**Product**
A 13-inch first-person-view (FPV) quadcopter, wired and tested. It is sold without propellers, battery and video antenna.

**Who needs it and why**
- Small drone integrators add their own battery, antenna and payload, and resell to survey and delivery crews.
- They need a machine that lifts real loads and can be mended in the field.

**Goals and targets**
- Volume: 300 a year.
- Payload: 6 kg, hovering continuously. It hangs below on two 15 mm straps; some crews strap it on top of the battery.
- Thrust: up to 54 N per rotor.
- Mass as delivered: 2.0 kg at most.
- Fits a case insert of 510 x 440 x 80 mm.
- Camera tilt 0 to 45 degrees, set by hand. In plan, no propeller within 15 degrees of straight ahead.
- A broken arm is changed with hand tools, without lifting the circuit boards.
- Dry weather, -20 to 45 °C.

**Must fit**
- Propellers: 13 inch, 6 mm bore, M6 nut.
- Battery: eight cells, 29.6 V, up to 2.5 kg, XT60 plug, carried on top.
- Spare motors: four M4 on a 30 mm circle.
- Spare boards: M3 on a 30.5 mm square.
- Camera: 19 mm wide, M2 side screws.
- Video transmitter: M2 on a 20 mm square.
- Video antenna: SMA.
- Control radio at 915 MHz, video at 5.8 GHz, satellite positioning.

**Cost**
- Factory cost aim: €600.
- Tooling: €2,000 at most for the whole product.

**The maker**
A small machine shop with an electronics bench. It cannot cut carbon laminate and cannot wind coils.

**Design reasoning**

## What 6 kg means for four rotors

Take-off mass is about 1.8 kg aircraft, 0.2 kg propellers, 2.5 kg battery and 6 kg payload: 10.5 kg, or 103 N. Each rotor carries 25.8 N in a hover. Full thrust is 4 x 54 = 216 N, 2.1 times the weight. I size for 2.2 g:

- Arm: 54 N upward at the rotor.
- Payload below: 6 x 9.81 x 2.2 = 130 N on the lower plate.
- Battery with the payload on top: 8.5 x 9.81 x 2.2 = 183 N on the top plate.

## Where the rotors stand

A 13-inch propeller sweeps 330 mm. Motors 346 mm apart fore and aft leave 16 mm between discs. The width is settled by the camera's view.

| Motor spacing, across x along | Clear view each side | Result |
|---|---|---|
| 346 x 346 | 6° | Misses 15° |
| **410 x 346** | **22°** | Chosen |
| 457 x 346, the case's limit | 30° | Arms 7% longer, so about 22% more bending for view nobody asked for |

The arms lie at 37° to the crosswise axis.

## Arms that come off

A one-piece frame would save the clamped joints, but one broken arm would scrap it and mean lifting every board. I use four separate arms, gripped between two 3 mm plates. Each has an M4 screw into a clinch nut and an M3 screw into a post. All these screws enter from below, so the boards stay in place.

The two screws stand only 10 mm apart and hold an arm poorly against swinging sideways. Four light braces therefore tie neighbouring arms together, about 100 mm in from the motors. A key plate fills the space between the roots.

| Arm, 8 mm thick | Rise at 54 N | Result |
|---|---|---|
| Phenolic laminate | about 40 mm (estimate) | Too soft |
| Solid 7075-T6 | least | 28 g heavier per arm |
| **7075-T6, pocketed below** | **about 6 mm** | Chosen |

The highest bending stress is at the last pocket, 207 mm from the rotor. The moment is 54 x 207 = 11,200 N mm. The section there has a second moment of 515 mm⁴ and its lower face lies 4.7 mm from the neutral axis, which gives 102 MPa. The alloy yields near 500 MPa.

## A motor the shop can make

The propeller sits directly on the motor. At 440 rpm/V and 29.6 V it reaches 13,000 rpm unloaded, and gives 0.0217 N m per ampere. It is rated at 0.65 N m, with 1.07 N m at peak. If 54 N takes the whole peak, a loaded hover needs 1.07 x 25.8/54 = 0.51 N m, within the rating.

The wound stator, magnets and bearings are bought. The shop turns the base, bell cap, flux ring and shaft.

- Thrust runs from the propeller nut through the shaft, end screw and washer into the lower 686 bearing, then through its shoulder and the base into the arm. The bearing's static rating is around 440 N against 54 N.
- The upper bearing slides on a wave washer that preloads the pair with 15 N.
- The air gap is 0.3 mm, so the cap's shaft bore and its spigot for the ring are turned in one chucking.
- The ring's fit is 0.045 to 0.095 mm tight. A 40 K drop to -20 °C takes away about 0.02 mm.

## Getting 29 W out of the middle

At rated torque the speed controller loses an estimated 29 W. Above a bare plate it would heat trapped air. An aluminium spreader and two gap pads carry the heat into the metal frame and out to the arms under the propellers. The estimated rise is 43 K, to be tested.

The controller and flight controller stand on one set of M3 screws with rubber grommets. Two 680 µF capacitors take the current ripple. They lie 6 mm above the video transmitter, held by a cradle that stands just ahead of it.

## Pieces, materials, processes

No piece needs its own mould or press tool, which the tooling limit would not bear at 300 a year.

| Pieces | Material | Process and what it asks |
|---|---|---|
| Arms; main, clamp and top plates | 7075-T6, black anodised | Routed from plate; inner corners rounded for the cutter |
| Braces, key plate, camera plates | Phenolic laminate | Routed; lightly loaded |
| Tail mount, capacitor cradle, module saddle | PA12 | Sintered from powder; clips and sleeves in one piece |
| Heat spreader | 6061-T6 | Routed; the sheet's face stays as the lands |
| Motor base, bell cap | 7075-T6 | Turned, then milled |
| Flux ring | Mild steel S235 | Turned from tube, painted |
| Shaft | Stainless 420 | Turned, hardened, ground |
| Bearing spacer, shaft washer | Brass | Turned |
| Three circuit boards | FR4 | Etched; the two controllers' parts are machine placed |
| Gap pads; battery pad | Silicone; rubber | Cut from sheet |

Posts, screws, camera, radios, plugs, sleeves and ties are bought.

## Camera, wires and tail

The camera pivots between two side plates. A second screw on each side runs in an arc slot that stops the tilt at 0 and 45°. Tightening the four M2 screws holds the angle.

Three 3 mm phase wires run along the top of each arm, between the brace ends. The 4.4 mm battery leads run under the top plate in a woven sleeve and are tied to the tail mount, so a pull on the plug goes into the rear posts and not the solder. The mount also holds the SMA socket and the control antenna. The positioning module sits on the front left arm, away from the video antenna.

## Assembly and repair

1. Clinch the nuts into the main plate; fit the stack screws and heat spreader.
2. Fit key plate, arms and clamp plate from below, then posts, braces and the finished motors.
3. Fit transmitter, cradle, gap pads, speed controller and capacitors. Solder the power wires, then fit the flight controller.
4. Fit the tail mount, radios and camera. Plug in the wires, wrap the battery leads in their sleeve and tie them down.
5. Close the top plate and fit the battery pad.

Each aircraft is sold tested; the test before delivery is still to be written.

To change an arm, cut its tape, unbolt the motor with its wires still soldered, undo the braces and lower the clamp plate, which also loosens the other three roots. The front left arm also carries the positioning module and the rear left one the receiver; these must be moved across.

## Check against the brief

| Target | Verdict |
|---|---|
| 300 a year | Not shown: no moulds or press tools to wait for, but the machine hours for 1,200 motors are still to be worked out |
| 6 kg, structure | Estimated stress 120 MPa in the clamp plate and 100 MPa in the top plate; to be tested. The two 15 mm straps pass through 18 mm slots in the clamp plate |
| 6 kg, continuous hover | **Missed**: about 62 A through a plug rated at 60 A. Before release for this load, aircraft and battery need a larger plug, such as an XT90, and the 4.4 mm leads, in their sleeve, a heat test in this hover, down to a low pack; the brief names the XT60, so the buyer must agree, and the model keeps it until then |
| 54 N per rotor | To be tested with propellers; if it takes the whole peak torque, the XT60's 180 A cap keeps all four from reaching it at once, so the larger plug's rating for seconds must cover 198 A |
| 2.0 kg | 1.6 kg budgeted, about 1.8 kg estimated with the alloy frame; to be weighed |
| 510 x 440 x 80 mm | Met: 463 x 399 x 69 mm |
| Tilt 0 to 45° | Met, by the arc slots |
| 15° clear view | Met: 22° level, about 21° at full tilt |
| Arm change | Met: the boards on the body stay in place; on the two left arms a radio module must be moved across |
| Dry weather, -20 to 45 °C | Open boards and windings suit dry weather only; ring fit holds at -20 °C; board temperatures to be tested |
| Interfaces | Met as listed, until a larger plug replaces the XT60 |
| €600 cost | Not costed; routed sheet, bought stators and printed brackets serve it, but bought parts and machine hours must be priced before release |
| €2,000 tooling | Not costed; no moulds or press tools serves it; fixtures and board stencils are still to be priced |

Trade-offs I accept, save the two marked open:

- Open: the XT60 is the electrical limit, and a loaded hover already exceeds its continuous rating. Four motors at peak would draw 198 A against 180 A for seconds, so the firmware must cap the sum at 180 A for seconds, and beyond them at a loaded hover's current, which climbs from 62 A as the pack runs down.
- An alloy frame weighs more than a carbon one.
- The arms' first vibration mode is estimated at 29 Hz, so controller tuning needs a flight test.
- The windings are open for cooling, which rules out rain.
- Signal plugs carry 1 A a pin, so the 5 V and 10 V supplies can't be used in full together.
- Open: the speed controller's supply copper has only a few per cent to spare at 70 A from the battery; this is an estimate, to be tested. Unless the test clears it, the board needs thicker copper.

One thing I don't accept is a bare red lead. There is no fuse, since one that opened in flight would drop the aircraft, and pulling the plug is the only isolation. A chafed lead could short the pack and start a fire, and this one runs 1.5 mm below the top plate's edges. A woven polyester sleeve, 0.25 mm thick, therefore wraps both battery leads for 52 mm, past the edges they run under.

design.py (build123d, millimetres) builds the pieces and their assembly, and ends with product, the parts list, where each made piece names the folder of its shop programs. Its other words: bodies: what moves as one, the first standing still; joins: how the copies of a body hold; joints: a tree, each at 0 in the pose drawn; holds_by: the pair that keeps a setting, or hand, or load; flexible: thin and springy; stops: copies that meet at the end of a range; cables: drawn only; order: each copy with the way it comes from, and how far; show: about six seconds of the product at work; in_place: wound, tied or threaded where it sits; carries: the load of its use; yearly: how many are made in a year; spec: the ratings, loads, sizes and flows of such a product; drives: what moves each axis; tools: tool points with their payload; balances: it walks, flies, swims or balances; tolerances: datums, sizes and fits that matter, by piece. Part 1 of 2:

FILE: design.py
"""13-inch braced FPV quadcopter, wired, as it is sold: without propellers, battery and video antenna. Nose toward +y."""

import math

from build123d import *


# ---- Materials of the frame
FRAME_ALLOY = "aluminium 7075-T6"  # arms and body plates carry the thrust: the stock nearest to carbon laminate in stiffness and strength
FRAME_LAMINATE = "phenolic laminate"

# ---- Layout and heights
MOTOR_X, MOTOR_Y = 205, 173
ARM_ANGLE = 37  # from the x axis
CORNERS = [(-1, 1), (1, 1), (1, -1), (-1, -1)]  # front left, front right, rear right, rear left
SPOKE_ANGLES = [100, 63, 9, 14]
ARM_T, PLATE_T, BRACE_T, TOP_T = 8, 3, 3, 2  # sheet thicknesses
POST_D, POST_H, POST_THREAD = 6, 35, 10  # standard M3 x 35 round standoff
Z_CLAMP = 2.2  # it stands on the heads of the four M4 arm screws
Z_ARM = Z_CLAMP + PLATE_T
Z_MAIN = Z_ARM + ARM_T
Z_DECK = Z_MAIN + PLATE_T
Z_TOP = Z_DECK + POST_H
Z_ROOF = Z_TOP + TOP_T
HOLE_M2, HOLE_M3, HOLE_M4 = 2.2, 3.2, 4.2
PRESS_M3, PRESS_M4 = 4.2, 5.4  # holes for the press nuts

# ---- Body: places on the right side; the left is their mirror image
FRONT_POST, MID_POST, REAR_POST = (15.5, 73), (9.7, 34.7), (9.3, -89.5)
ARM_SCREW = (17.3, 28)  # its press nut stands the required 6.9 from the plate's edge
STACK = 30.5  # standard 30.5 x 30.5 M3 stack pattern
KEY_W, KEY_L, KEY_R, KEY_SCREW, ROOT_PLAY = 12, 44, 2, 10, 0.1
VTX_Y, VTX_HOLES = -66, 20  # standard 20 x 20 M2 pattern
TAIL_SCREW_Y = -89.5
TAB_YS, TAB_W, TAB_TIP_R = (71.5, 46), 3.8, 0.6
TAB_SLOT, TAB_SLOT_R = (2.5, 4.9), 0.8  # a tab has 0.2 of play to each side: room for 2.1 sheet on a 19.2 camera
# Outlines are corners (x, y, radius).
TOP_OUTLINE = [(0, 72.5, 12), (8, 75.5, 4), (9.2, 82, 1), (15.5, 81.5, 7), (20.5, 71, 4), (14.7, 63, 4), (14.7, 48, 20), (16, 32, 6),
               (13.2, 24, 6), (13.2, -25, 6), (16, -34, 6), (11.5, -74.5, 5), (17, -79.5, 1), (14, -86, 5), (12.6, -94.7, 3.2),
               (6.3, -94.7, 3), (5.2, -88, 2), (0, -85.3, 2)]
FRONT_WINDOW = [(0, 64.8, 1.5), (4.1, 60.8, 1.5), (3.4, 44, 1.5), (0, 40.3, 1.5)]
REAR_WINDOW = [(0, -43, 1.5), (6.9, -47.5, 1.5), (5.3, -67, 1.5), (0, -69.8, 1.5)]
TOP_PORT_D, TOP_PORT_Y = 7.2, -77.8
TIE_SLOT_X, TIE_SLOT_L, TIE_SLOT_W = 5.8, 3.8, 2.1
CLAMP_LOBE = [(17, 43.5, 2), (28.5, 28.5, 2), (21, 22, 3)]  # covers an arm's root
MAIN_NOSE = [(0, 86, 0), (13.5, 86, 5), (19.8, 72.5, 4), (15, 65, 4), (15, 45.5, 3)]
MAIN_TAIL = [(18.2, -42, 0), (18.2, -78, 4), (13.5, -86, 4), (12.6, -94.5, 3), (0, -94.5, 0)]
VTX_WINDOW = (12, 14)
STRAP_SLOT, STRAP_SLOT_X = (5, 18), 13  # for the payload's two 15 mm straps, which go round the clamp plate's edges
DRIVER_HOLE = 6.5  # passes a stack screw's head

# ---- Arm: x runs from the motor's axis toward the root, y across
NECK_U, NECK_W, ROOT_U, ROOT_W = 24, 14.2, 230, 19.2
PAD_W, PAD_R = 30, 3
MOTOR_PCD, SHAFT_OPENING = 30, 11  # standard four M4 on a 30 mm circle
BRACE_US, BRACE_V = (98, 106), 10
LUG_US, LUG_W = (88.5, 95, 110, 116), 28
POCKETS, POCKET_U, POCKET_PITCH = 7, 24, 27  # in the underside, with ribs between them against twist
POCKET_L, POCKET_W, POCKET_DEPTH, POCKET_R = 24.5, 10, 6, 3.2
ROOT_FRONT, ROOT_TAIL, ROOT_NOTCH = (14.5, 42), (11.6, 8), (11.6, 19.2)  # in the frame's coordinates

# ---- Braces: one end, in the frame's coordinates
BRACE_END_V = 5.5  # the ends leave a lane for the phase wires
CROSS_INNER, CROSS_OUTER, CROSS_FLARE, CROSS_PEAK, CROSS_TIP_U = 113, 120.8, 62, (110, 127.8), 87.5
CROSS_SLOT = [(114.2, 122.8, 1.2), (111.8, 125.4, 1.2), (82, 121, 1.2), (82, 118, 1.2), (107.7, 118, 1.5)]
SIDE_INNER, SIDE_OUTER, SIDE_FLARE, SIDE_TIP_U = 121.8, 129.5, 53, 87
SIDE_SLOT = [(133.7, 100.8, 1.6), (126.8, 96.2, 1.5), (126.8, 71.8, 1.3), (130, 71.8, 1.3)]

# ---- Motor 4214, 440 rpm/V: heights above the arm
BASE_T, BASE_D, SCALLOP_AT, SCALLOP_D = 6, 38, 20.5, 19
TUBE_D, TUBE_STEP_D, TUBE_BORE = 17, 19, 8.6  # the bore keeps the spacer within 0.3 of the axis until the shaft comes
SHOULDER_D, SHOULDER_RELIEF = 11, 0.5  # the lower shoulder touches the outer ring only
BEARING_BORE, BEARING_D, BEARING_W, BEARING_Z = 6, 13, 5, 1.5  # 686 ZZ
BEARING_SEAT = BEARING_D - 0.015  # 13 N7: the lower bearing is fixed and takes the thrust
SLIDING_SEAT = BEARING_D + 0.01  # 13 H7: the upper bearing floats
WAVE_D, WAVE_BORE, WAVE_T, WAVE_H = 12.6, 10, 0.2, 0.8  # 1.18 free: preloads both bearings with 15 N, 11 to 19 over 0.1 of scatter
STATOR_D, STATOR_H, STATOR_Z, TEETH, TOOTH_W, YOKE_D = 42, 14, 10, 12, 3.4, 23
STATOR_TOP = STATOR_Z + STATOR_H
WAVE_Z = STATOR_TOP - BEARING_W - WAVE_H
WINDING_Z, COIL_TURNS, COIL_PITCH = 7, 5, 1.4
AIR_GAP, MAGNET_T, POLES, MAGNET_ARC = 0.3, 1.8, 14, 20  # leaves 2.15 of flux ring to carry the magnets' field
BOND = 0.06  # play of bonded seats, on the diameter
BELL_D, SKIRT_Z, SKIRT_TOP = 50.5, 7, 26
MAGNET_BORE = STATOR_D + 2 * AIR_GAP
SKIRT_BORE = MAGNET_BORE + 2 * MAGNET_T
SPIGOT_D, COMB_D = SKIRT_BORE + 0.07, SKIRT_BORE - 0.1  # the comb leads the flux ring onto the spigot's press fit
COMB_H, COMB_PLAY = 2.5, 0.4  # the cap's teeth set the magnets' pitch; play in degrees
COMB_Z, NOTCH_ARC = STATOR_TOP - COMB_H, MAGNET_ARC + COMB_PLAY
PUTTY_T, PUTTY_ARC = 1.2, 16
HUB_Z, HUB_D, CEILING_Z = 25.5, 13, 27.5
RIM_Z, TIP_Z, SPOKE_Z, SEAT_Z, SEAT_D = 29, 29.3, 31, 31.5, 20
SPOKES, SPOKE_GAP, SPOKE_W, TIP_D, TIP_BEVEL, WINDOW_FROM, WINDOW_R = 5, 3.6, 2.4, 52.8, 0.8, 10.8, 1.6
DIMPLES, DIMPLE_D = [(6, 10, 18), (8.4, 15, 0)], 1.2  # radius, count, first angle: they grip the propeller
SHAFT_SEAT, SHAFT_GRIP, COLLAR_D, JOURNAL_D = 6.5, 0.03, 8.2, 5.99
SHAFT_END, SEAT_TOP, THREAD_Z, SHAFT_TOP, PROP_D = 2, 31, 36, 56, 6  # standard 6 mm propeller bore with an M6 nut
TIP_HOLE_D, TIP_HOLE_L, END_THREAD, END_DRILL = 2, 5, 6.5, 9
SPACER_D, SPACER_BORE, SPACER_L = 8, 6.1, STATOR_TOP - BEARING_Z - 2 * BEARING_W
WASHER_T, PROP_NUT_Z = 1, 37.5  # the nut is parked on the thread by its nylon insert
CHAMFER = 0.3

# ---- Camera and its side plates
CAMERA_W, CAMERA_Y, CAMERA_Z, CAMERA_TILT = 19, 79, 32, 45  # standard 19 mm camera bay
CAMERA_BACK, CAMERA_FRONT, LENS_D, LENS_FROM, LENS_TO = -11, 8, 23.4, 17, 26
LOCK_R = 6  # the second screw runs in an arc round the pivot
CHEEK_T, CAMERA_WASHER_T = 2, 0.3
CHEEK_X = (CAMERA_W + CHEEK_T) / 2
CHEEK_REAR, CHEEK_FRONT, CHEEK_HEEL, RELIEF_R = 40, 86.5, 78, 1.1
CHEEK_WINDOW_Y, CHEEK_WINDOW = 57, (20, 23)

# ---- Boards
PACK_VOLTS = 29.6  # eight cells
BOARD_T, GROMMET_HOLE, GROMMET_D, GROMMET_LIP, GROMMET_SQUEEZE = 1.6, 4, 5.6, 3.2, 0.2
GROMMET_H = BOARD_T + 2 * GROMMET_LIP
NUT_H = 2.4
SPREADER_W, SPREADER_L, SPREADER_T, SPREADER_WINDOW = 53, 44, 1.4, (24, 28)
LAND_X, LAND_INNER, LAND_R, GAP_PAD_T = 19.5, (13.5, 11), 3.2, 2  # its two lands, under the transistors and their vias
Z_STACK = Z_DECK + SPREADER_T
Z_ESC = Z_STACK + NUT_H + GROMMET_LIP
LAND_H = Z_ESC - GAP_PAD_T - Z_DECK
Z_FC = Z_ESC + GROMMET_H
ESC_W, ESC_L, ESC_CORNER = 55, 47, (3, 2.4)
ESC_TAB = [(10, -28.6), (5.5, -30.8)]  # cut back 2.3 from the sleeved posts
PHASE_X, PHASE_PITCH = 25.8, 7.5
PHASE_YS = [PHASE_PITCH * (k + 0.5) for k in range(3)]
BATTERY_PAD, BATTERY_HOLE = (6, -26.1), 3.5
CAP_PAD, CAP_WIRE_HOLE, CAP_WIRE_D = (1.8, -28.9), 1.4, 2.3  # 18 AWG to the capacitor board
FC_W, FC_PAD_X, FC_PAD_PITCH, FC_USB = 37, 17, 2.6, (-15.25, -3.5)
# JST SH sockets: middle of the mouth
ESC_SOCKET = (-4, 22.7)
FC_SOCKETS = {"esc": (-4, 17.7), "camera": (7, 17.7), "receiver": (-8.4, -17.7), "gps": (-0.5, -17.7), "video": (7.9, -17.7), "spare": (-17.7, 7)}
SH_OUT, SH_H = 2, 2.8  # standard JST SH plug: what stands out of its socket

# ---- Tail, radios and trim
SLEEVE_D, SLEEVE_PLAY = 9.4, 0.3
TAIL_W, TAIL_DECK, TAIL_WALL_Y, TAIL_WALL_T, TAIL_WALL_H = 19, 6, -111, 2.4, 21
SMA_D, SMA_Z, SMA_FLATS, SMA_FLANGE = 6.35, 14.5, 8, 2  # standard SMA socket, 1/4-36
SMA_PLAY, SMA_BOSS = 0.2, 12.4  # the hexagon pocket that keeps it from turning
ANTENNA_Y, ANTENNA_Z, ANTENNA_L, ANTENNA_D, ANTENNA_HUB = -114.6, 3.2, 148, 4.2, 37
JAW_T, CLIP_BORE, CLIP_THROAT = 1.2, 4, 3.8  # the antenna clip's springy side rests 0.2 open and opens 0.4
STEM_D, STEM_L = 2.8, 8  # the antenna's moulded stem lies in a slot and takes knocks along the dipole
GPS_W, GPS_T, GPS_PATCH, GPS_H = 15, 3, 12, 5
GPS_ARM, GPS_U = 0, 186  # under a band of tape on the front left arm: open sky, over 180 from the video antenna
SADDLE_H, SADDLE_WALL, SADDLE_RIM, SADDLE_TUNNEL = 5.5, 1.2, 1, (9.8, 3.8)
VTX_W, VTX_L, VTX_H = 37.4, 27, 10
VTX_PLUG = (VTX_W / 2, -62, Z_DECK + 5)
FOAM_W, FOAM_T = 8, 4
CAP_D, CAP_L, CAP_X, CAP_Y = 12.5, 25, 6.5, -41.5
CAP_Z = Z_DECK + VTX_H + 6 + CAP_D / 2  # 6 of air over the transmitter's fins
CAP_PITCH, CAP_HOLE = 5, 1
CAP_BOARD_W, CAP_BOARD_YS, CAP_WIRE_PAD = 18.6, (-8.6, 4.8), (CAP_PAD[0], -6.4)  # about the cans' axes
CRADLE_YS, CRADLE_WALL, CRADLE_SLEEVE_D, CRADLE_RIB, CRADLE_LIP = (-44, -52), 1, 8.1, 1.6, 2.2
RECEIVER_U, RECEIVER_L, RECEIVER_W = 200, 28, 13
BATTERY_PAD_W, BATTERY_PAD_L, BATTERY_PAD_T, TIE_Y = 24, 62, 2, 23.6
TIE_W, TIE_T = 2.5, 1
PHASE_D, PHASE_SPACING, PHASE_Z, PHASE_RISE_Y = 3, 3.05, 1.95, 33
SLEEVE_US = (24, 57)
TAPE_W, TAPE_T = 11, 0.4
TAPES = {"outer": [(0, 78), (1, 75), (3, 80)], "middle": [(0, 119), (2, 134), (3, 128)], "inner": [(0, 201), (1, 193), (2, 195), (3, 201)]}  # arm, station
LEAD_D, LEAD_PITCH, LEAD_Z, LEAD_TIE_Y = 4.4, 4.6, 47.5, -83.4
LEAD_SLEEVE_YS, LEAD_SLEEVE_T = (-41.5, -93.5), 0.25  # guards the leads from the top plate's edges
LEAD_WRAP = LEAD_D + 0.1 + 2 * LEAD_SLEEVE_T  # height over the sleeve
YOKE_T, YOKE_W, YOKE_NECK, YOKE_HEAD = 3.5, 12, (7, 3), 2  # the tail mount's anchor for the leads' tie
PLUG_AT, PLUG_TILT, PLUG_SWING = (-6.8, -131, 40), 25, 5
PLUG_W, PLUG_H, PLUG_L, PLUG_CAP_L, PLUG_PITCH = 15.8, 8.1, 16, 9.5, 7.2  # standard XT60

COS, SIN = math.cos(math.radians(ARM_ANGLE)), math.sin(math.radians(ARM_ANGLE))
UP = (Align.CENTER, Align.CENTER, Align.MIN)
DOWN = (Align.CENTER, Align.CENTER, Align.MAX)


# ---- Geometry helpers
def on_arm(u, v):
    """Frame coordinates of a point of the front right arm."""
    return MOTOR_X - u * COS - v * SIN, MOTOR_Y - u * SIN + v * COS


def to_arm(x, y):
    """Arm coordinates of a point of the frame."""
    return (MOTOR_X - x) * COS + (MOTOR_Y - y) * SIN, (MOTOR_X - x) * SIN - (MOTOR_Y - y) * COS


def arm_half(u):
    return (NECK_W + (ROOT_W - NECK_W) * (u - NECK_U) / (ROOT_U - NECK_U)) / 2


def pair(x, y):
    return [(-x, y), (x, y)]


def four(x, y):
    return [(sx * x, sy * y) for sx, sy in CORNERS]


def flip_y(corners):
    return [(x, -y, r) for x, y, r in reversed(corners)]


def both_sides(corners):
    return corners + [(-x, y, r) for x, y, r in reversed(corners) if x]


def profile(corners):
    """A face through corners (x, y, radius)."""
    with BuildSketch() as face:
        Polygon(*[c[:2] for c in corners], align=None)
        for x, y, r in corners:
            if r:
                fillet(face.vertices().sort_by_distance((x, y, 0))[0], r)
    return face.sketch if face.face().normal_at().Z > 0 else Sketch([-face.face()])


def turned(points):
    """The section (radius, z) of a round piece."""
    with BuildSketch(Plane.XZ) as section:
        Polygon(*points, align=None)
    return section.sketch


POSTS = pair(*FRONT_POST) + four(*MID_POST) + pair(*REAR_POST)
END_POSTS = pair(*FRONT_POST) + pair(*REAR_POST)
STACK_HOLES = four(STACK / 2, STACK / 2)
KEY_HOLES = [(0, KEY_SCREW), (0, -KEY_SCREW)]
VTX_SCREWS = [(x, VTX_Y + y) for x, y in four(VTX_HOLES / 2, VTX_HOLES / 2)]
TAB_SLOTS = [p for y in TAB_YS for p in pair(CHEEK_X, y)]
MOTOR_HOLES = four(MOTOR_PCD / 2 / math.sqrt(2), MOTOR_PCD / 2 / math.sqrt(2))
CROSS_HOLES = [p for u in BRACE_US for p in pair(*on_arm(u, BRACE_V))]
SIDE_HOLES = [(x, s * y) for x, y in (on_arm(u, -BRACE_V) for u in BRACE_US) for s in (1, -1)]
POCKET_US = [POCKET_U + POCKET_L / 2 + k * POCKET_PITCH for k in range(POCKETS)]
BRACE_SCREWS = [p for u in BRACE_US for v in (BRACE_V, -BRACE_V) for p in four(*on_arm(u, v))]


# ---- Frame: routed from sheet
def arm_pockets():
    with BuildSketch() as pockets:
        with Locations(*[(u, 0) for u in POCKET_US]):
            RectangleRounded(POCKET_L, POCKET_W, POCKET_R)
    return pockets.sketch


def make_arm():
    lug = [(LUG_US[0], arm_half(LUG_US[0]), 2), (LUG_US[1], LUG_W / 2, 4), (LUG_US[2], LUG_W / 2, 3), (LUG_US[3], arm_half(LUG_US[3]), 2)]
    side = [(-PAD_W / 2, PAD_W / 2, PAD_R), (PAD_W / 2, PAD_W / 2, PAD_R), (NECK_U, NECK_W / 2, 8), *lug]
    key_x, key_y = KEY_W / 2 + ROOT_PLAY, KEY_L / 2 + ROOT_PLAY
    root = [(ROOT_PLAY, ROOT_FRONT[1], 1), (ROOT_PLAY, key_y, 1), (key_x, key_y, KEY_R), (key_x, ROOT_TAIL[1], 1), (*ROOT_TAIL, 1), (*ROOT_NOTCH, 2)]
    heel = (MOTOR_Y - ROOT_NOTCH[1] - ROOT_W / 2 * COS) / SIN  # where the rear edge meets the notch for the stack screw
    with BuildPart() as arm:
        with BuildSketch():
            add(profile([*side, (to_arm(*ROOT_FRONT)[0], ROOT_W / 2, 2), *[(*to_arm(x, y), r) for x, y, r in root], (heel, -ROOT_W / 2, 2), *flip_y(side)]))
            Circle(SHAFT_OPENING / 2, mode=Mode.SUBTRACT)
            with Locations(*MOTOR_HOLES, to_arm(*ARM_SCREW)):
                Circle(HOLE_M4 / 2, mode=Mode.SUBTRACT)
            with Locations(*[(u, v) for u in BRACE_US for v in (BRACE_V, -BRACE_V)], to_arm(*MID_POST)):
                Circle(HOLE_M3 / 2, mode=Mode.SUBTRACT)
        extrude(amount=ARM_T)
        extrude(arm_pockets(), amount=POCKET_DEPTH, mode=Mode.SUBTRACT)
    return arm.part


def make_mirrored_arm():
    with BuildPart() as arm:
        add(make_arm())
        mirror(about=Plane.XZ, mode=Mode.REPLACE)
    return arm.part


def make_cross_brace():
    heel = on_arm((MOTOR_Y + BRACE_END_V * COS - CROSS_INNER) / SIN, BRACE_END_V)
    end = [(CROSS_FLARE, CROSS_OUTER, 40), (*CROSS_PEAK, 5), (*on_arm(CROSS_TIP_U, BRACE_END_V), 0.5), (*heel, 2)]
    with BuildPart() as brace:
        with BuildSketch():
            add(profile(both_sides(end)))
            add(profile(CROSS_SLOT), mode=Mode.SUBTRACT)
            add(profile([(-x, y, r) for x, y, r in CROSS_SLOT]), mode=Mode.SUBTRACT)
            with Locations(*CROSS_HOLES):
                Circle(HOLE_M3 / 2, mode=Mode.SUBTRACT)
        extrude(amount=BRACE_T)
    return brace.part


def make_side_brace():
    heel = on_arm((MOTOR_X + BRACE_END_V * SIN - SIDE_INNER) / COS, -BRACE_END_V)
    end = [(*heel, 2), (*on_arm(SIDE_TIP_U, -BRACE_END_V), 1), (SIDE_OUTER, SIDE_FLARE, 40)]
    with BuildPart() as brace:
        with BuildSketch():
            add(profile(end + flip_y(end)))
            add(profile(SIDE_SLOT), mode=Mode.SUBTRACT)
            add(profile(flip_y(SIDE_SLOT)), mode=Mode.SUBTRACT)
            with Locations(*SIDE_HOLES):
                Circle(HOLE_M3 / 2, mode=Mode.SUBTRACT)
        extrude(amount=BRACE_T)
    return brace.part


def tab_mouths(face):
    """The rims of the four tab slots in a plate's face."""
    return [edge for at in TAB_SLOTS for edge in face.inner_wires().sort_by_distance((*at, face.center().Z))[0].edges()]


def make_main_plate():
    with BuildPart() as plate:
        with BuildSketch():
            rear_lobe = flip_y(CLAMP_LOBE)[:2]
            add(profile(both_sides([*MAIN_NOSE[1:], *CLAMP_LOBE[1:], *rear_lobe, (*MAIN_TAIL[0][:2], 3), *MAIN_TAIL[1:-1]])))
            with Locations(*POSTS, *STACK_HOLES, (0, TAIL_SCREW_Y)):
                Circle(HOLE_M3 / 2, mode=Mode.SUBTRACT)
            with Locations(*four(*ARM_SCREW)):
                Circle(PRESS_M4 / 2, mode=Mode.SUBTRACT)
            with Locations(*KEY_HOLES):
                Circle(PRESS_M3 / 2, mode=Mode.SUBTRACT)
            with Locations(*VTX_SCREWS):
                Circle(HOLE_M2 / 2, mode=Mode.SUBTRACT)
            with Locations(*TAB_SLOTS):
                RectangleRounded(*TAB_SLOT, TAB_SLOT_R, mode=Mode.SUBTRACT)
            with Locations((0, VTX_Y)):
                RectangleRounded(*VTX_WINDOW, 3, mode=Mode.SUBTRACT)
        extrude(amount=PLATE_T)
        chamfer(tab_mouths(plate.faces().sort_by(Axis.Z)[-1]), CHAMFER)
    return plate.part


def make_clamp_plate():
    with BuildPart() as plate:
        with BuildSketch():
            add(profile(both_sides(CLAMP_LOBE + flip_y(CLAMP_LOBE))))
            with Locations(*four(*MID_POST), *KEY_HOLES):
                Circle(HOLE_M3 / 2, mode=Mode.SUBTRACT)
            with Locations(*four(*ARM_SCREW)):
                Circle(HOLE_M4 / 2, mode=Mode.SUBTRACT)
            with Locations(*STACK_HOLES):
                Circle(DRIVER_HOLE / 2, mode=Mode.SUBTRACT)
            with Locations(*pair(STRAP_SLOT_X, 0)):
                RectangleRounded(*STRAP_SLOT, 1.6, mode=Mode.SUBTRACT)
        extrude(amount=PLATE_T)
    return plate.part


def make_key_plate():  # the four arm roots butt against its corners
    with BuildPart() as key:
        with BuildSketch():
            RectangleRounded(KEY_W, KEY_L, KEY_R)
            with Locations(*KEY_HOLES):
                Circle(HOLE_M3 / 2, mode=Mode.SUBTRACT)
        extrude(amount=ARM_T)
    return key.part


def make_top_plate():
    with BuildPart() as plate:
        with BuildSketch():
            add(profile(both_sides(TOP_OUTLINE)))
            add(profile(both_sides(FRONT_WINDOW)), mode=Mode.SUBTRACT)
            add(profile(both_sides(REAR_WINDOW)), mode=Mode.SUBTRACT)
            with Locations(*POSTS):
                Circle(HOLE_M3 / 2, mode=Mode.SUBTRACT)
            with Locations(*TAB_SLOTS):
                RectangleRounded(*TAB_SLOT, TAB_SLOT_R, mode=Mode.SUBTRACT)
            with Locations((0, TOP_PORT_Y)):
                Circle(TOP_PORT_D / 2, mode=Mode.SUBTRACT)
            with Locations(*pair(TIE_SLOT_X, TOP_PORT_Y)):
                SlotOverall(TIE_SLOT_L, TIE_SLOT_W, rotation=90, mode=Mode.SUBTRACT)
        extrude(amount=TOP_T)
        chamfer(tab_mouths(plate.faces().sort_by(Axis.Z)[0]), CHAMFER)
    return plate.part


def make_camera_plate():
    """x along the body, y up from the main plate."""
    pivot = (CAMERA_Y, CAMERA_Z - Z_DECK)
    spare = math.degrees((HOLE_M2 - 2) / 2 / LOCK_R)
    with BuildPart() as plate:
        with BuildSketch():
            add(profile([(CHEEK_REAR, 0, 1), (CHEEK_HEEL, 0, 2), (CHEEK_FRONT, 7, 5), (CHEEK_FRONT, 20, 6), (CHEEK_HEEL, POST_H, 2), (CHEEK_REAR, POST_H, 1)]))
            with Locations(*[(y, POST_H / 2) for y in TAB_YS]):
                RectangleRounded(TAB_W, POST_H + 2 * TOP_T, TAB_TIP_R)
            with Locations(*[(y + s * (TAB_W / 2 + RELIEF_R), z) for y in TAB_YS for s in (1, -1) for z in (0, POST_H)]):
                Circle(RELIEF_R, mode=Mode.SUBTRACT)  # the cutter's way into the tabs' corners
            with Locations((CHEEK_WINDOW_Y, POST_H / 2)):
                RectangleRounded(*CHEEK_WINDOW, 4, mode=Mode.SUBTRACT)
            with Locations(pivot):
                Circle(HOLE_M2 / 2, mode=Mode.SUBTRACT)
            with BuildLine(mode=Mode.PRIVATE) as swing:
                CenterArc(pivot, LOCK_R, -90 + spare, CAMERA_TILT - 2 * spare)
            SlotArc(swing.wire(), HOLE_M2, mode=Mode.SUBTRACT)
        extrude(amount=CHEEK_T)
    return plate.part


def make_post():
    r, c = POST_D / 2, CHAMFER
    end = [(0, POST_THREAD), (1.5, POST_THREAD), (1.5, 0), (r - c, 0), (r, c)]
    with BuildPart() as post:
        revolve(turned(end + [(x, POST_H - z) for x, z in reversed(end)]), Axis.Z)
    return post.part


def make_tail_mount():
    """In the frame's x and y, standing on the main plate."""
    wall, end, top = TAIL_WALL_Y - TAIL_WALL_T, ANTENNA_Y - CLIP_BORE / 2 - JAW_T, ANTENNA_Z + CLIP_BORE / 2 + JAW_T
    height, throat, post_y = LEAD_Z - LEAD_WRAP / 2 - Z_DECK, CLIP_THROAT / 2, REAR_POST[1]
    neck, neck_front, neck_rear = YOKE_NECK[0] / 2, LEAD_TIE_Y + YOKE_NECK[1] / 2, LEAD_TIE_Y - YOKE_NECK[1] / 2
    with BuildPart() as mount:
        with BuildSketch(Plane.YZ):
            Polygon((post_y + 4.5, 0), (post_y + 4.5, 8), (post_y - 4.5, 8), (post_y - 4.5, TAIL_DECK), (TAIL_WALL_Y, TAIL_DECK),
                    (TAIL_WALL_Y, TAIL_WALL_H), (wall, TAIL_WALL_H), (wall, top), (end + 1.9, top), (end, top - 1.9), (end, 0), align=None)
        extrude(amount=TAIL_W / 2, both=True)
        fillet(mount.edges().filter_by(Axis.Y).group_by(Axis.Z)[-1], 5)
        with BuildSketch(Plane.YZ.offset(TAIL_W / 2), Plane.YZ.offset(1.6 - TAIL_W / 2)):  # ribs behind the socket's wall
            Polygon((post_y - 4.5, TAIL_DECK), (post_y - 4.5, 8), (TAIL_WALL_Y, 14), (TAIL_WALL_Y, TAIL_DECK), align=None)
        extrude(amount=1.6, dir=(-1, 0, 0))
        with BuildSketch(Plane.XZ.offset(-TAIL_WALL_Y)):  # pocket for the socket's hexagon
            with Locations((0, SMA_Z)):
                Circle(SMA_BOSS / 2)
                Rectangle(SMA_BOSS, SMA_Z - TAIL_DECK, align=(Align.CENTER, Align.MAX))
                RegularPolygon((SMA_FLATS + SMA_PLAY) / 2, 6, major_radius=False, mode=Mode.SUBTRACT)
        extrude(amount=-SMA_FLANGE)
        with BuildSketch(Plane.XY.offset(height)):  # yoke: the leads lie on it, and their tie is captive in its neck
            add(profile(both_sides([(YOKE_W / 2, neck_front + YOKE_HEAD, 0.5), (YOKE_W / 2, neck_front, 0), (neck, neck_front, 0), (neck, neck_rear, 0),
                                    (REAR_POST[0], neck_rear, 0), (REAR_POST[0], post_y, 0)])))
        extrude(amount=-YOKE_T)
        with Locations(*pair(*REAR_POST)):
            Cylinder(SLEEVE_D / 2, height, align=UP)
            Cylinder((POST_D + SLEEVE_PLAY) / 2, height, align=UP, mode=Mode.SUBTRACT)
            Cone(POST_D / 2 + 2 * CHAMFER, POST_D / 2, 2 * CHAMFER, align=UP, mode=Mode.SUBTRACT)
        with Locations((0, TAIL_SCREW_Y)):
            Cylinder(2, 6.5, align=UP, mode=Mode.SUBTRACT)  # for the M3 insert
        with Locations((0, wall, SMA_Z)):
            Cylinder(SMA_D / 2 + 0.15, 3 * TAIL_WALL_T, rotation=(90, 0, 0), mode=Mode.SUBTRACT)
        with BuildSketch(Plane.YZ):  # the antenna clips in from below, and the rear brace shuts the slot
            with Locations((ANTENNA_Y, ANTENNA_Z)):
                Circle(CLIP_BORE / 2)
            Polygon((ANTENNA_Y - throat, ANTENNA_Z), (ANTENNA_Y - throat, 1.8), (ANTENNA_Y - 2.3, 0), (ANTENNA_Y + 2.3, 0), (ANTENNA_Y + throat, 1.8), (ANTENNA_Y + throat, ANTENNA_Z), align=None)
        extrude(amount=TAIL_W, both=True, mode=Mode.SUBTRACT)
        with Locations((0, ANTENNA_Y + 8, 0)):
            Box(STEM_D + 0.2, 16, ANTENNA_Z + STEM_D / 2 + 0.1, align=UP, mode=Mode.SUBTRACT)  # way of the antenna's stem and lead
    return mount.part


def make_capacitor_cradle():
    """In the frame's x and y. Its sleeves cover the two posts beside the battery tab; the cans snap in from above."""
    axis, (front, rear), (post_x, post_y) = CAP_Z - Z_DECK, CRADLE_YS, MID_POST
    with BuildPart() as cradle:
        with BuildSketch(Plane.XZ.offset(-front)):
            with Locations(*pair(CAP_X, axis)):
                Circle(CAP_D / 2 + CRADLE_WALL)
            with Locations(*pair(post_x, 0)):
                Rectangle(CRADLE_RIB, axis - CAP_D / 4, align=(Align.CENTER, Align.MIN))
            with Locations((0, axis)):
                Rectangle(2 * CAP_X, CAP_D / 2 + CRADLE_WALL, align=(Align.CENTER, Align.MAX))  # the bridge between the two beds
            with Locations(*pair(CAP_X, axis)):
                Circle(CAP_D / 2, mode=Mode.SUBTRACT)
            with Locations((0, axis + CRADLE_LIP)):
                Rectangle(4 * CAP_D, CAP_D, align=(Align.CENTER, Align.MIN), mode=Mode.SUBTRACT)
            with Locations((0, axis - CAP_D / 4)):
                Rectangle(2 * CAP_X, CAP_D, align=(Align.CENTER, Align.MIN), mode=Mode.SUBTRACT)
        extrude(amount=front - rear)
        with Locations(*pair(post_x, -post_y)):
            Box(CRADLE_RIB, -front - post_y, axis + CAP_BOARD_YS[0] - 1, align=(Align.CENTER, Align.MAX, Align.MIN))
            Cylinder(CRADLE_SLEEVE_D / 2, POST_H - 0.1, align=UP)
            Cylinder((POST_D + SLEEVE_PLAY) / 2, POST_H, align=UP, mode=Mode.SUBTRACT)
            Cone((POST_D + SLEEVE_PLAY) / 2 + CHAMFER, (POST_D + SLEEVE_PLAY) / 2 - CHAMFER, 2 * CHAMFER, align=UP, mode=Mode.SUBTRACT)
    return cradle.part


def make_module_saddle():
    """Bridges an arm's phase wires, and holds the positioning module in a rim."""
    seat = GPS_W + SLEEVE_PLAY
    with BuildPart() as saddle:
        with BuildSketch():
            RectangleRounded(seat + 2 * SADDLE_WALL, seat + 2 * SADDLE_WALL, 1)
        extrude(amount=SADDLE_H + SADDLE_RIM)
        with Locations((0, 0, SADDLE_H)):
            Box(seat, seat, SADDLE_RIM, align=UP, mode=Mode.SUBTRACT)
        Box(2 * seat, *SADDLE_TUNNEL, align=UP, mode=Mode.SUBTRACT)
    return saddle.part


def land_edge(reach):
    """The inner edge of the heat spreader's right land, from front to rear, as far as y = reach."""
    x, y = LAND_INNER
    half = [(LAND_X, reach, 0), (LAND_X, y, LAND_R), (x, y, 1.5)]
    return half + flip_y(half)


def land():
    return profile([*land_edge(SPREADER_L / 2), (SPREADER_W / 2, -SPREADER_L / 2, 2), (SPREADER_W / 2, SPREADER_L / 2, 2)])


def make_heat_spreader():  # the stack nuts clamp it to the main plate, on thermal paste
    with BuildPart() as spreader:
        with BuildSketch():
            RectangleRounded(SPREADER_W, SPREADER_L, 2)
            RectangleRounded(*SPREADER_WINDOW, 4, mode=Mode.SUBTRACT)
            with Locations(*STACK_HOLES):
                Circle(HOLE_M3 / 2, mode=Mode.SUBTRACT)
        extrude(amount=SPREADER_T)
        with BuildSketch():
            with PolarLocations(0, 2):
                add(land())
        extrude(amount=LAND_H)
    return spreader.part


def make_gap_pad():  # putty-soft: the low-side transistors sink into it
    with BuildPart() as pad:
        extrude(land(), amount=GAP_PAD_T)
    return pad.part


def make_battery_pad():
    with BuildPart() as pad:
        with BuildSketch():
            RectangleRounded(BATTERY_PAD_W, BATTERY_PAD_L, 0.5)
        extrude(amount=BATTERY_PAD_T)
    return pad.part


# ---- Motor
def make_motor_base():
    c, tube, seat, slide, bore = CHAMFER, (TUBE_D - BOND) / 2, BEARING_SEAT / 2, SLIDING_SEAT / 2, TUBE_BORE / 2
    low = BEARING_Z + BEARING_W
    with BuildPart() as base:
        revolve(turned([(seat + c, 0), (BASE_D / 2, 0), (BASE_D / 2, BASE_T), (TUBE_STEP_D / 2, BASE_T), (TUBE_STEP_D / 2, STATOR_Z), (tube, STATOR_Z),
                        (tube, STATOR_TOP - c), (tube - c, STATOR_TOP), (slide + c, STATOR_TOP), (slide, STATOR_TOP - c), (slide, WAVE_Z), (bore + c, WAVE_Z), (bore, WAVE_Z - c),
                        (bore, low + SHOULDER_RELIEF), (SHOULDER_D / 2, low + SHOULDER_RELIEF), (SHOULDER_D / 2, low), (seat, low), (seat, c)]), Axis.Z)
        with PolarLocations(SCALLOP_AT, 4):
            Cylinder(SCALLOP_D / 2, BASE_T, align=UP, mode=Mode.SUBTRACT)  # for the cooling air and the leads
        with Locations(*MOTOR_HOLES):
            Cylinder(2, BASE_T, align=UP, mode=Mode.SUBTRACT)
    return base.part


def spoke_bars():
    """The ten bars of the bell, seen from above."""
    with BuildSketch() as bars:
        with PolarLocations(0, SPOKES):
            with Locations(*[(0, s * (SPOKE_GAP + SPOKE_W) / 2) for s in (1, -1)]):
                Rectangle(TIP_D, SPOKE_W, align=(Align.MIN, Align.CENTER))
    return bars.sketch


def bell_windows():
    """The slots between the bars of a pair, and the sectors between the pairs."""
    with BuildSketch() as windows:
        Circle(MAGNET_BORE / 2)
        Circle(WINDOW_FROM, mode=Mode.SUBTRACT)
        add(spoke_bars(), mode=Mode.SUBTRACT)
        fillet(windows.vertices(), WINDOW_R)
    return windows.sketch


def make_bell_cap():
    c, spigot, comb, bore = CHAMFER, SPIGOT_D / 2, COMB_D / 2, SHAFT_SEAT / 2
    with BuildPart() as cap:
        revolve(turned([(bore + c, HUB_Z), (HUB_D / 2, HUB_Z), (HUB_D / 2, CEILING_Z), (MAGNET_BORE / 2, CEILING_Z), (MAGNET_BORE / 2, COMB_Z), (comb - c, COMB_Z),
                        (comb, COMB_Z + c), (comb, STATOR_TOP), (spigot, STATOR_TOP + c), (spigot, SKIRT_TOP), (BELL_D / 2, SKIRT_TOP), (BELL_D / 2, TIP_Z), (TIP_D / 2, TIP_Z),
                        (TIP_D / 2, SPOKE_Z - TIP_BEVEL), (TIP_D / 2 - TIP_BEVEL, SPOKE_Z), (SEAT_D / 2, SPOKE_Z), (SEAT_D / 2, SEAT_Z), (bore, SEAT_Z), (bore, HUB_Z + c)]), Axis.Z)
        with BuildSketch(Plane.XY.offset(COMB_Z)):  # a notch for each magnet
            with PolarLocations(0, POLES):
                Polygon(*[(r, s * r * math.tan(math.radians(NOTCH_ARC / 2))) for r, s in ((HUB_D, -1), (TIP_D / 2, -1), (TIP_D / 2, 1), (HUB_D, 1))], align=None)
        extrude(amount=COMB_H, mode=Mode.SUBTRACT)
        with BuildSketch(Plane.XY.offset(RIM_Z)):  # the rim lies lower than the bars
            Circle(TIP_D)
            Circle(MAGNET_BORE / 2 - 2 * WINDOW_R, mode=Mode.SUBTRACT)
            add(spoke_bars(), mode=Mode.SUBTRACT)
        extrude(amount=SEAT_Z - RIM_Z, mode=Mode.SUBTRACT)
        with BuildSketch(Plane.XY.offset(CEILING_Z)):
            add(bell_windows())
        extrude(amount=SEAT_Z - CEILING_Z, mode=Mode.SUBTRACT)
        with Locations((0, 0, SEAT_Z)):
            for radius, count, first in DIMPLES:
                with PolarLocations(radius, count, first):
                    Cone(0, DIMPLE_D / 2, DIMPLE_D / 2, align=DOWN, mode=Mode.SUBTRACT)
    return cap.part


def make_flux_ring():
    c = CHAMFER
    with BuildPart() as ring:
        revolve(turned([(SKIRT_BORE / 2, SKIRT_Z), (BELL_D / 2 - c, SKIRT_Z), (BELL_D / 2, SKIRT_Z + c), (BELL_D / 2, SKIRT_TOP),
                        (SKIRT_BORE / 2 + c, SKIRT_TOP), (SKIRT_BORE / 2, SKIRT_TOP - c)]), Axis.Z)
    return ring.part


def make_shaft():
    c, journal, seat = CHAMFER, JOURNAL_D / 2, (SHAFT_SEAT + SHAFT_GRIP) / 2
    with BuildPart() as shaft:
        revolve(turned([(0, SHAFT_END + END_DRILL + 0.75), (1.25, SHAFT_END + END_DRILL), (1.25, SHAFT_END + END_THREAD),
                        (1.5, SHAFT_END + END_THREAD), (1.5, SHAFT_END), (journal - c, SHAFT_END), (journal, SHAFT_END + c),
                        (journal, STATOR_TOP), (COLLAR_D / 2, STATOR_TOP), (COLLAR_D / 2, HUB_Z), (seat, HUB_Z), (seat, SEAT_TOP - 0.6), (PROP_D / 2, SEAT_TOP),
                        (PROP_D / 2, SHAFT_TOP - 0.7), (PROP_D / 2 - 0.7, SHAFT_TOP), (TIP_HOLE_D / 2 + 0.2, SHAFT_TOP),
                        (TIP_HOLE_D / 2, SHAFT_TOP - 0.35), (TIP_HOLE_D / 2, SHAFT_TOP - TIP_HOLE_L),
                        (0, SHAFT_TOP - TIP_HOLE_L - 0.6)]), Axis.Z)
    return shaft.part


def make_shaft_washer():  # carries the thrust into the lower bearing's inner ring
    with BuildPart() as washer:
        Cylinder(COLLAR_D / 2, WASHER_T, align=UP)
        Cylinder(HOLE_M3 / 2, WASHER_T, align=UP, mode=Mode.SUBTRACT)
    return washer.part


def make_stator_core():
    with BuildPart() as core:
        with BuildSketch(Plane.XY.offset(STATOR_Z)):
            Circle(STATOR_D / 2)
            Circle(STATOR_D / 2 - 1.2, mode=Mode.SUBTRACT)
            with PolarLocations(STATOR_D / 2, TEETH, 180 / TEETH):
                Rectangle(4, 2, mode=Mode.SUBTRACT)  # slot mouths
            with PolarLocations(0, TEETH):
                Rectangle(STATOR_D / 2 - 0.6, TOOTH_W, align=(Align.MIN, Align.CENTER))
            Circle(YOKE_D / 2)
            Circle(TUBE_D / 2, mode=Mode.SUBTRACT)
        extrude(amount=STATOR_H)
        chamfer(core.edges().filter_by(GeomType.CIRCLE).filter_by(lambda edge: edge.radius < TUBE_D / 2 + 0.1), CHAMFER)
    return core.part


def make_stator_winding():
    middle = STATOR_Z + STATOR_H / 2
    with BuildPart(mode=Mode.PRIVATE) as coil:
        for k in range(2 * COIL_TURNS + 1):  # the outer layer's turns stand out as ridges
            build = 0.9 + 0.6 * k / COIL_TURNS + 0.45 * (k % 2)
            with BuildSketch(Plane.YZ.offset(YOKE_D / 2 + 0.3 + k * COIL_PITCH / 2)):
                with Locations((0, middle)):
                    RectangleRounded(TOOTH_W + 2 * build, STATOR_H + 2 * build + 0.4, build + 1)
        loft(ruled=True)
        with Locations((0, 0, middle)):
            Box(STATOR_D, TOOTH_W, STATOR_H, mode=Mode.SUBTRACT)
    with BuildPart() as winding:
        with PolarLocations(0, TEETH):
            add(coil.part)
        with BuildSketch(Plane.XY.offset(WINDING_Z)):  # the links between the coils, where the three leads join
            Circle(16)
            Circle(12.5, mode=Mode.SUBTRACT)
        extrude(amount=1.7)
    return winding.part


def make_magnet():
    with BuildPart() as magnet:
        revolve(turned([(MAGNET_BORE / 2, STATOR_Z), ((SKIRT_BORE - BOND) / 2, STATOR_Z), ((SKIRT_BORE - BOND) / 2, STATOR_TOP), (MAGNET_BORE / 2, STATOR_TOP)]), Axis.Z, MAGNET_ARC)
    return magnet.part


def make_bearing_spacer():  # the end screw clamps both inner rings against it
    with BuildPart() as spacer:
        Cylinder(SPACER_D / 2, SPACER_L, align=UP)
        Cylinder(SPACER_BORE / 2, SPACER_L, align=UP, mode=Mode.SUBTRACT)
        chamfer(spacer.edges().filter_by(GeomType.CIRCLE).sort_by(SortBy.RADIUS)[:2], CHAMFER)
    return spacer.part


def make_wave_washer():
    def wave(radius):
        rise = (WAVE_H - WAVE_T) / 2
        return Edge.make_spline([(radius * math.cos(a), radius * math.sin(a), rise + rise * math.cos(3 * a)) for a in (math.radians(10 * k) for k in range(36))], periodic=True)

    with BuildPart() as washer:
        extrude(Face.make_surface_from_curves(wave(WAVE_BORE / 2), wave(WAVE_D / 2)), amount=WAVE_T, dir=(0, 0, 1))
    return washer.part


def make_balancing_putty():  # its place and amount differ from rotor to rotor
    r = SKIRT_BORE / 2
    with BuildPart() as putty:
        revolve(turned([(r, SKIRT_Z + 0.4), (r, STATOR_Z - 0.2), (r - PUTTY_T, STATOR_Z - 0.2), (r - PUTTY_T, SKIRT_Z + 1.2)]), Axis.Z, PUTTY_ARC)
    return putty.part


def make_bearing_inner():
    with BuildPart() as ring:
        Cylinder(4.1, BEARING_W, align=UP)
        Cylinder(BEARING_BORE / 2, BEARING_W, align=UP, mode=Mode.SUBTRACT)
        chamfer(ring.edges().filter_by(GeomType.CIRCLE).sort_by(SortBy.RADIUS)[:2], 0.15)
    return ring.part


def make_bearing_outer():
    with BuildPart() as ring:
        Cylinder(BEARING_D / 2, BEARING_W, align=UP)
        chamfer(ring.edges().filter_by(GeomType.CIRCLE), 0.15)
        Cylinder(4.3, BEARING_W, align=UP, mode=Mode.SUBTRACT)
    return ring.part


# ---- Boards
def make_speed_controller():
    corner = [(ESC_W / 2 - ESC_CORNER[0], ESC_L / 2, 1), (ESC_W / 2, ESC_L / 2 - ESC_CORNER[1], 1)]
    half = [*corner, *flip_y(corner), (ESC_TAB[0][0], -ESC_L / 2, 1), *[(x, y, 1) for x, y in ESC_TAB]]
    with BuildPart() as board:
        with BuildSketch():
            add(profile(both_sides(half)))
            for places, d in ((STACK_HOLES, GROMMET_HOLE), (pair(*BATTERY_PAD), BATTERY_HOLE), (pair(*CAP_PAD), CAP_WIRE_HOLE)):
                with Locations(*places):
                    Circle(d / 2, mode=Mode.SUBTRACT)
        extrude(amount=BOARD_T)
    return board.part


def make_flight_controller():
    with BuildPart() as board:
        with BuildSketch():
            RectangleRounded(FC_W, FC_W, 3)
            with Locations(*STACK_HOLES):
                Circle(GROMMET_HOLE / 2, mode=Mode.SUBTRACT)
        extrude(amount=BOARD_T)
    return board.part


def make_capacitor_board():
    with BuildPart() as board:
        with BuildSketch():
            with Locations((0, sum(CAP_BOARD_YS) / 2)):
                RectangleRounded(CAP_BOARD_W, CAP_BOARD_YS[1] - CAP_BOARD_YS[0], 1)
            for places, d in ((four(CAP_X, CAP_PITCH / 2), CAP_HOLE), (pair(*CAP_WIRE_PAD), CAP_WIRE_HOLE)):
                with Locations(*places):
                    Circle(d / 2, mode=Mode.SUBTRACT)
        extrude(amount=BOARD_T)
    return board.part


def make_grommet():
    r, waist, lip = GROMMET_D / 2, GROMMET_HOLE / 2, GROMMET_LIP
    with BuildPart() as grommet:
        revolve(turned([(1.5, 0), (r - 0.5, 0), (r, 0.8), (r, lip), (waist, lip), (waist, lip + BOARD_T), (r, lip + BOARD_T),
                        (r, GROMMET_H - 0.8), (r - 0.5, GROMMET_H), (1.5, GROMMET_H)]), Axis.Z)
    return grommet.part


# ---- Bought units
def make_camera():
    """About its pivot, looking along +y."""
    r = LENS_D / 2
    with BuildPart() as camera:
        with BuildSketch(Plane.XZ.offset(-CAMERA_BACK)):
            RectangleRounded(CAMERA_W, CAMERA_W, 2)
        extrude(amount=CAMERA_BACK - CAMERA_FRONT)
        with BuildSketch():
            Polygon((0, CAMERA_FRONT), (9.3, CAMERA_FRONT), (9.3, 11), (8, 11), (8, 12), (10, 13.5), (10.8, 14), (10.8, LENS_FROM - 0.8), (r, LENS_FROM),
                    (r, LENS_TO - 0.6), (r - 0.6, LENS_TO), (r - 2, LENS_TO), (r - 2, LENS_TO - 2), (0, LENS_TO - 2), align=None)
        revolve(axis=Axis.Y)
        with Locations(*[(x, 0, z) for x, z in pair(CAMERA_W / 2, 0) + pair(CAMERA_W / 2, -LOCK_R)]):
            Cylinder(1, 8, rotation=(0, 90, 0), mode=Mode.SUBTRACT)
    return camera.part


def make_camera_lens():
    r = LENS_D / 2 - 2
    with BuildPart() as lens:
        with BuildSketch():
            with BuildLine():
                Polyline((0, LENS_TO - 0.2), (0, LENS_TO - 2), (r, LENS_TO - 2), (r, LENS_TO - 1.6))
                TangentArc((0, LENS_TO - 0.2), (r, LENS_TO - 1.6), tangent=(1, 0))
            make_face()
        revolve(axis=Axis.Y)
    return lens.part


def make_camera_socket():
    with BuildPart() as socket:
        with Locations((0, CAMERA_BACK - 1.75, 4)):
            Box(6, 3.5, 3)
    return socket.part


def make_video_transmitter():
    with BuildPart() as case:
        with BuildSketch():
            RectangleRounded(VTX_W, VTX_L, 2)
        extrude(amount=VTX_H)
        with Locations((0, 0, VTX_H)):
            with GridLocations(3, 0, 11, 1):
                Box(1.6, VTX_L, 3, align=DOWN, mode=Mode.SUBTRACT)  # cooling fins
        with GridLocations(VTX_HOLES, VTX_HOLES, 2, 2):
            Cylinder(1, 4, align=UP, mode=Mode.SUBTRACT)
    return case.part


def make_sma_socket():
    """The flange bears on z = 0; the thread points up."""
    with BuildPart() as socket:
        revolve(turned([(0, -8), (1.6, -8), (1.6, -SMA_FLANGE), (SMA_D / 2, -SMA_FLANGE), (SMA_D / 2, 10.7), (SMA_D / 2 - 0.3, 11), (2.3, 11), (2.3, 9), (0, 9)]), Axis.Z)
        with BuildSketch():
            RegularPolygon(SMA_FLATS / 2, 6, major_radius=False)
        extrude(amount=-SMA_FLANGE)
    return socket.part


def make_hex_nut(bore, flats, height, collar=0.0, flange=0.0):
    """A plain nut, or one with a nylon collar above and a flange below."""
    corner, r = flats / math.sqrt(3), flats / 2
    with BuildPart() as nut:
        with BuildSketch():
            RegularPolygon(r, 6, major_radius=False)
        extrude(amount=height)
        bevel = (corner - r) * 0.8
        revolve(turned([(0, 0), (r, 0), (corner + 0.01, bevel), (corner + 0.01, height - bevel), (r, height), (0, height)]), Axis.Z, mode=Mode.INTERSECT)
        if collar:
            revolve(turned([(0, height), (r - 0.15, height), (r - 0.15, height + collar - 0.5), (r - 0.65, height + collar), (0, height + collar)]), Axis.Z)
        if flange:
            revolve(turned([(0, 0), (flange / 2, 0), (flange / 2, 1), (r - 0.5, 2.2), (0, 2.2)]), Axis.Z)
        Cylinder(bore / 2, height + collar, align=UP, mode=Mode.SUBTRACT)
    return nut.part


def make_press_nut(d, outside, height, shank):
    with BuildPart() as nut:
        revolve(turned([(d / 2, -0.9), (shank / 2, -0.9), (shank / 2, 0), (outside / 2, 0), (outside / 2, height), (d / 2, height)]), Axis.Z)
    return nut.part


def make_button_screw(d, length):
    head, height, key = {3: (5.7, 1.65, 2), 4: (7.6, 2.2, 2.5)}[d]
    with BuildPart() as screw:
        with BuildSketch(Plane.XZ):
            with BuildLine():
                Polyline((0.65 * key, height), (0, height), (0, -length), (0.38 * d, -length), (d / 2, 0.12 * d - length), (d / 2, 0), (head / 2, 0), (head / 2, 0.15 * height))
                RadiusArc((0.65 * key, height), (head / 2, 0.15 * height), 0.55 * head)
            make_face()
        revolve(axis=Axis.Z)
        with BuildSketch(Plane.XY.offset(height)):
            RegularPolygon(key / 2, 6, major_radius=False)
        extrude(amount=-0.6 * height, mode=Mode.SUBTRACT)
    return screw.part

def make_cap_screw(d, length):
    head, key = {2: (3.8, 1.5), 4: (7, 3)}[d]
    with BuildPart() as screw:
        revolve(turned([(0, -length), (0.38 * d, -length), (d / 2, 0.12 * d - length), (d / 2, 0), (head / 2, 0), (head / 2, 0.9 * d), (0.45 * head, d), (0, d)]), Axis.Z)
        with BuildSketch(Plane.XY.offset(d)):
            RegularPolygon(key / 2, 6, major_radius=False)
        extrude(amount=-0.55 * d, mode=Mode.SUBTRACT)
    return screw.part


def make_camera_washer():  # spans the arc slot
    with BuildPart() as washer:
        Cylinder(2.5, CAMERA_WASHER_T, align=UP)
        Cylinder(HOLE_M2 / 2, CAMERA_WASHER_T, align=UP, mode=Mode.SUBTRACT)
    return washer.part


def make_insert():
    with BuildPart() as insert:
        Cylinder(2, 4, align=DOWN)
        Cylinder(1.5, 4, align=DOWN, mode=Mode.SUBTRACT)
    return insert.part


def make_gps():
    with BuildPart() as module:
        Box(GPS_W, GPS_W, GPS_T, align=UP)
        with BuildSketch(Plane.XY.offset(GPS_T)):
            RectangleRounded(GPS_PATCH, GPS_PATCH, 1.5)  # ceramic patch
        extrude(amount=GPS_H - GPS_T)
    return module.part


def make_antenna():
    hub, end, r = ANTENNA_HUB / 2, ANTENNA_L / 2, ANTENNA_D / 2
    half = [(r, hub - 4), (0.9, hub), (0.9, end - 14), (1.5, end - 13), (1.5, end - 0.6), (1, end), (0, end)]
    with BuildPart() as antenna:
        revolve(turned([(x, -z) for x, z in reversed(half)] + half), Axis.Z)
        Cylinder(STEM_D / 2, STEM_L, rotation=(-90, 0, 0), align=UP)
    return antenna.part


def make_receiver():
    """x toward the body, from its antenna end."""
    with BuildPart() as receiver:
        with Locations((RECEIVER_L / 2, 0)):
            Box(RECEIVER_L, RECEIVER_W, 1, align=UP)
        with Locations((RECEIVER_L / 2 + 2.5, 0, 1)):
            Box(8, RECEIVER_W, 1.6, align=UP)  # processor, under a band of tape
    return receiver.part


def make_receiver_shield():
    with BuildPart() as shield:
        with Locations((6.2, 0, 1)):
            Box(11.6, RECEIVER_W - 1.4, 2, align=UP)
        fillet(shield.edges().filter_by(Axis.Z), 0.8)
    return shield.part


def make_receiver_pins():
    with BuildPart() as pins:
        with Locations((RECEIVER_L - 1, 0, 1)):
            Box(1.6, 10, 1, align=UP)
        with Locations((RECEIVER_L - 3, 0, 1)):
            with GridLocations(0, 2.54, 1, 4):
                Box(3.5, 1.5, 0.8, align=UP)
    return pins.part


def make_foam_tape():
    with BuildPart() as tape:
        Box(FOAM_W, FOAM_W, FOAM_T, align=UP)
    return tape.part


def make_capacitor():
    """Standing on its board, with its legs cropped beneath it."""
    with BuildPart() as capacitor:
        Cylinder(CAP_D / 2, CAP_L, align=UP)
        fillet(capacitor.edges().filter_by(GeomType.CIRCLE), 0.8)
        with GridLocations(0, CAP_PITCH, 1, 2):
            Cylinder(0.4, BOARD_T + 0.8, align=DOWN)
    return capacitor.part


def plug_section(grow=0.0):
    w, h = PLUG_W / 2 + grow, PLUG_H / 2 + grow
    return profile([(-w, -h, 0.5), (w - 2.6, -h, 0.5), (w, 2.6 - h, 0.5), (w, h - 2.6, 0.5), (w - 2.6, h, 0.5), (-w, h, 0.5)])


def make_plug_body():
    """z runs from the leads to the mouth."""
    with BuildPart() as body:
        with BuildSketch(Plane.XY.offset(PLUG_CAP_L)):
            add(plug_section())
        extrude(amount=PLUG_L)
        with BuildSketch(Plane.XY.offset(PLUG_CAP_L)):  # the collar that the cap meets
            add(plug_section(0.3))
        extrude(amount=2)
        with Locations(*[(-0.8, s * PLUG_H / 2, PLUG_CAP_L + PLUG_L / 2 + 0.5) for s in (1, -1)]):
            Box(PLUG_W - 5.5, 0.6, PLUG_L - 6, mode=Mode.SUBTRACT)  # sunk panels for the fingers
        with BuildSketch(Plane.XY.offset(PLUG_CAP_L + PLUG_L)):
            add(plug_section(-0.9))
        extrude(amount=-8, mode=Mode.SUBTRACT)
        with Locations(*[(x, y, PLUG_CAP_L) for x, y in pair(PLUG_PITCH / 2, 0)]):
            Cylinder(1.75, PLUG_L, align=UP, mode=Mode.SUBTRACT)
    return body.part


def make_plug_cap():
    with BuildPart() as cap:
        for z, grow in ((0, -0.7), (PLUG_CAP_L, 0)):
            with BuildSketch(Plane.XY.offset(z)):
                RectangleRounded(PLUG_W + 2 * grow, PLUG_H + 2 * grow, 1.5)
        loft()
        with Locations(*pair(PLUG_PITCH / 2, 0)):
            Cylinder(2.3, PLUG_CAP_L, align=UP, mode=Mode.SUBTRACT)
    return cap.part


def make_plug_pin():
    with BuildPart() as pin:
        revolve(turned([(0, 5), (2.1, 5), (2.1, PLUG_CAP_L), (1.75, PLUG_CAP_L), (1.75, PLUG_CAP_L + PLUG_L - 1.5), (1.2, PLUG_CAP_L + PLUG_L - 0.8), (0, PLUG_CAP_L + PLUG_L - 0.8)]), Axis.Z)
    return pin.part


def make_signal_plug(ways):  # only what stands out of the socket, which grips the rest
    """From its socket's mouth toward +y."""
    with BuildPart() as plug:
        Box(ways + 1, SH_OUT, SH_H, align=(Align.CENTER, Align.MIN, Align.MIN))
        with Locations((0, SH_OUT, SH_H)):
            Box(ways + 3, 0.8, SH_H - 0.9, align=(Align.CENTER, Align.MAX, Align.MAX))  # ears to pull it by
    return plug.part


def make_tie(inside, head):
    """A cable tie drawn round the corners (x, z), with its head at head."""
    with BuildPart() as tie:
        with BuildSketch(Plane.XZ):
            Polygon(*inside, align=None)
            offset(amount=TIE_T)
        extrude(amount=TIE_W / 2, both=True)
        with BuildSketch(Plane.XY.offset(head[1])):
            with Locations((head[0], 0)):
                RectangleRounded(4.4, 4.4, 1.2)
        extrude(amount=1.8, both=True)
        with BuildSketch(Plane.XZ):
            Polygon(*inside, align=None)
        extrude(amount=5, both=True, mode=Mode.SUBTRACT)
    return tie.part


def make_pad_tie():
    w, p, h = TOP_OUTLINE[8][0] + 0.3, BATTERY_PAD_W / 2, TOP_T + BATTERY_PAD_T
    return make_tie([(-w, 0), (w, 0), (w, TOP_T), (p, h), (-p, h), (-w, TOP_T)], (w + 1.8, h - 1))


def make_video_tie():
    w, h = VTX_W / 2, PLATE_T + VTX_H
    return make_tie([(-w, 0), (w, 0), (w, h), (-w, h)], (-w - 2.4, h - 2))


def make_lead_tie():  # bites the leads onto the tail mount's yoke, so that a pull on the plug goes into the rear posts
    w, h, c, neck = (LEAD_PITCH + LEAD_WRAP) / 2, LEAD_WRAP / 2, 1.2, YOKE_NECK[0] / 2
    half = [(neck, -h - YOKE_T), (neck, -h), (w, c - h), (w, h - c), (w - c, h)]
    return make_tie(half + [(-x, z) for x, z in reversed(half)], (0, -h - YOKE_T - 1.9))


def make_band(inside):
    """A band of cloth tape round the corners (y, z)."""
    with BuildPart() as tape:
        with BuildSketch(Plane.YZ):
            Polygon(*inside, align=None)
            offset(amount=TAPE_T)
            Polygon(*inside, align=None, mode=Mode.SUBTRACT)
        extrude(amount=TAPE_W / 2, both=True)
    return tape.part


def make_tape(station):
    """Round an arm and its three wires; z = 0 on the arm's top."""
    w, wires, top = arm_half(station + TAPE_W / 2), PHASE_SPACING + PHASE_D / 2, PHASE_Z + PHASE_D / 2 + 0.1
    return make_band([(-w, -ARM_T), (w, -ARM_T), (w, 0.3), (wires, top), (-wires, top), (-w, 0.3)])


def make_module_tape():
    """Round an arm, the saddle and the positioning module."""
    w = arm_half(GPS_U + TAPE_W / 2)
    half = [(w, -ARM_T), (w, SADDLE_H + SADDLE_RIM), (GPS_W / 2, SADDLE_H + GPS_T + 0.5), (GPS_PATCH / 2, SADDLE_H + GPS_H)]
    return make_band(half + [(-y, z) for y, z in reversed(half)])


def make_wire_sleeve():
    with BuildPart() as sleeve:
        with BuildSketch(Plane.YZ.offset(SLEEVE_US[0])):
            with Locations((0, PHASE_Z)):
                SlotCenterToCenter(2 * PHASE_SPACING, 2 * PHASE_Z)
                SlotCenterToCenter(2 * PHASE_SPACING, PHASE_D + 0.1, mode=Mode.SUBTRACT)
        extrude(amount=SLEEVE_US[1] - SLEEVE_US[0])
    return sleeve.part


def make_lead_sleeve():
    """Round both battery leads, in the frame's x and y; z = 0 on their axes."""
    front, rear = LEAD_SLEEVE_YS
    with BuildPart() as sleeve:
        with BuildSketch(Plane.XZ.offset(-front)):
            SlotCenterToCenter(LEAD_PITCH, LEAD_WRAP)
            SlotCenterToCenter(LEAD_PITCH, LEAD_WRAP - 2 * LEAD_SLEEVE_T, mode=Mode.SUBTRACT)
        extrude(amount=front - rear)
    return sleeve.part
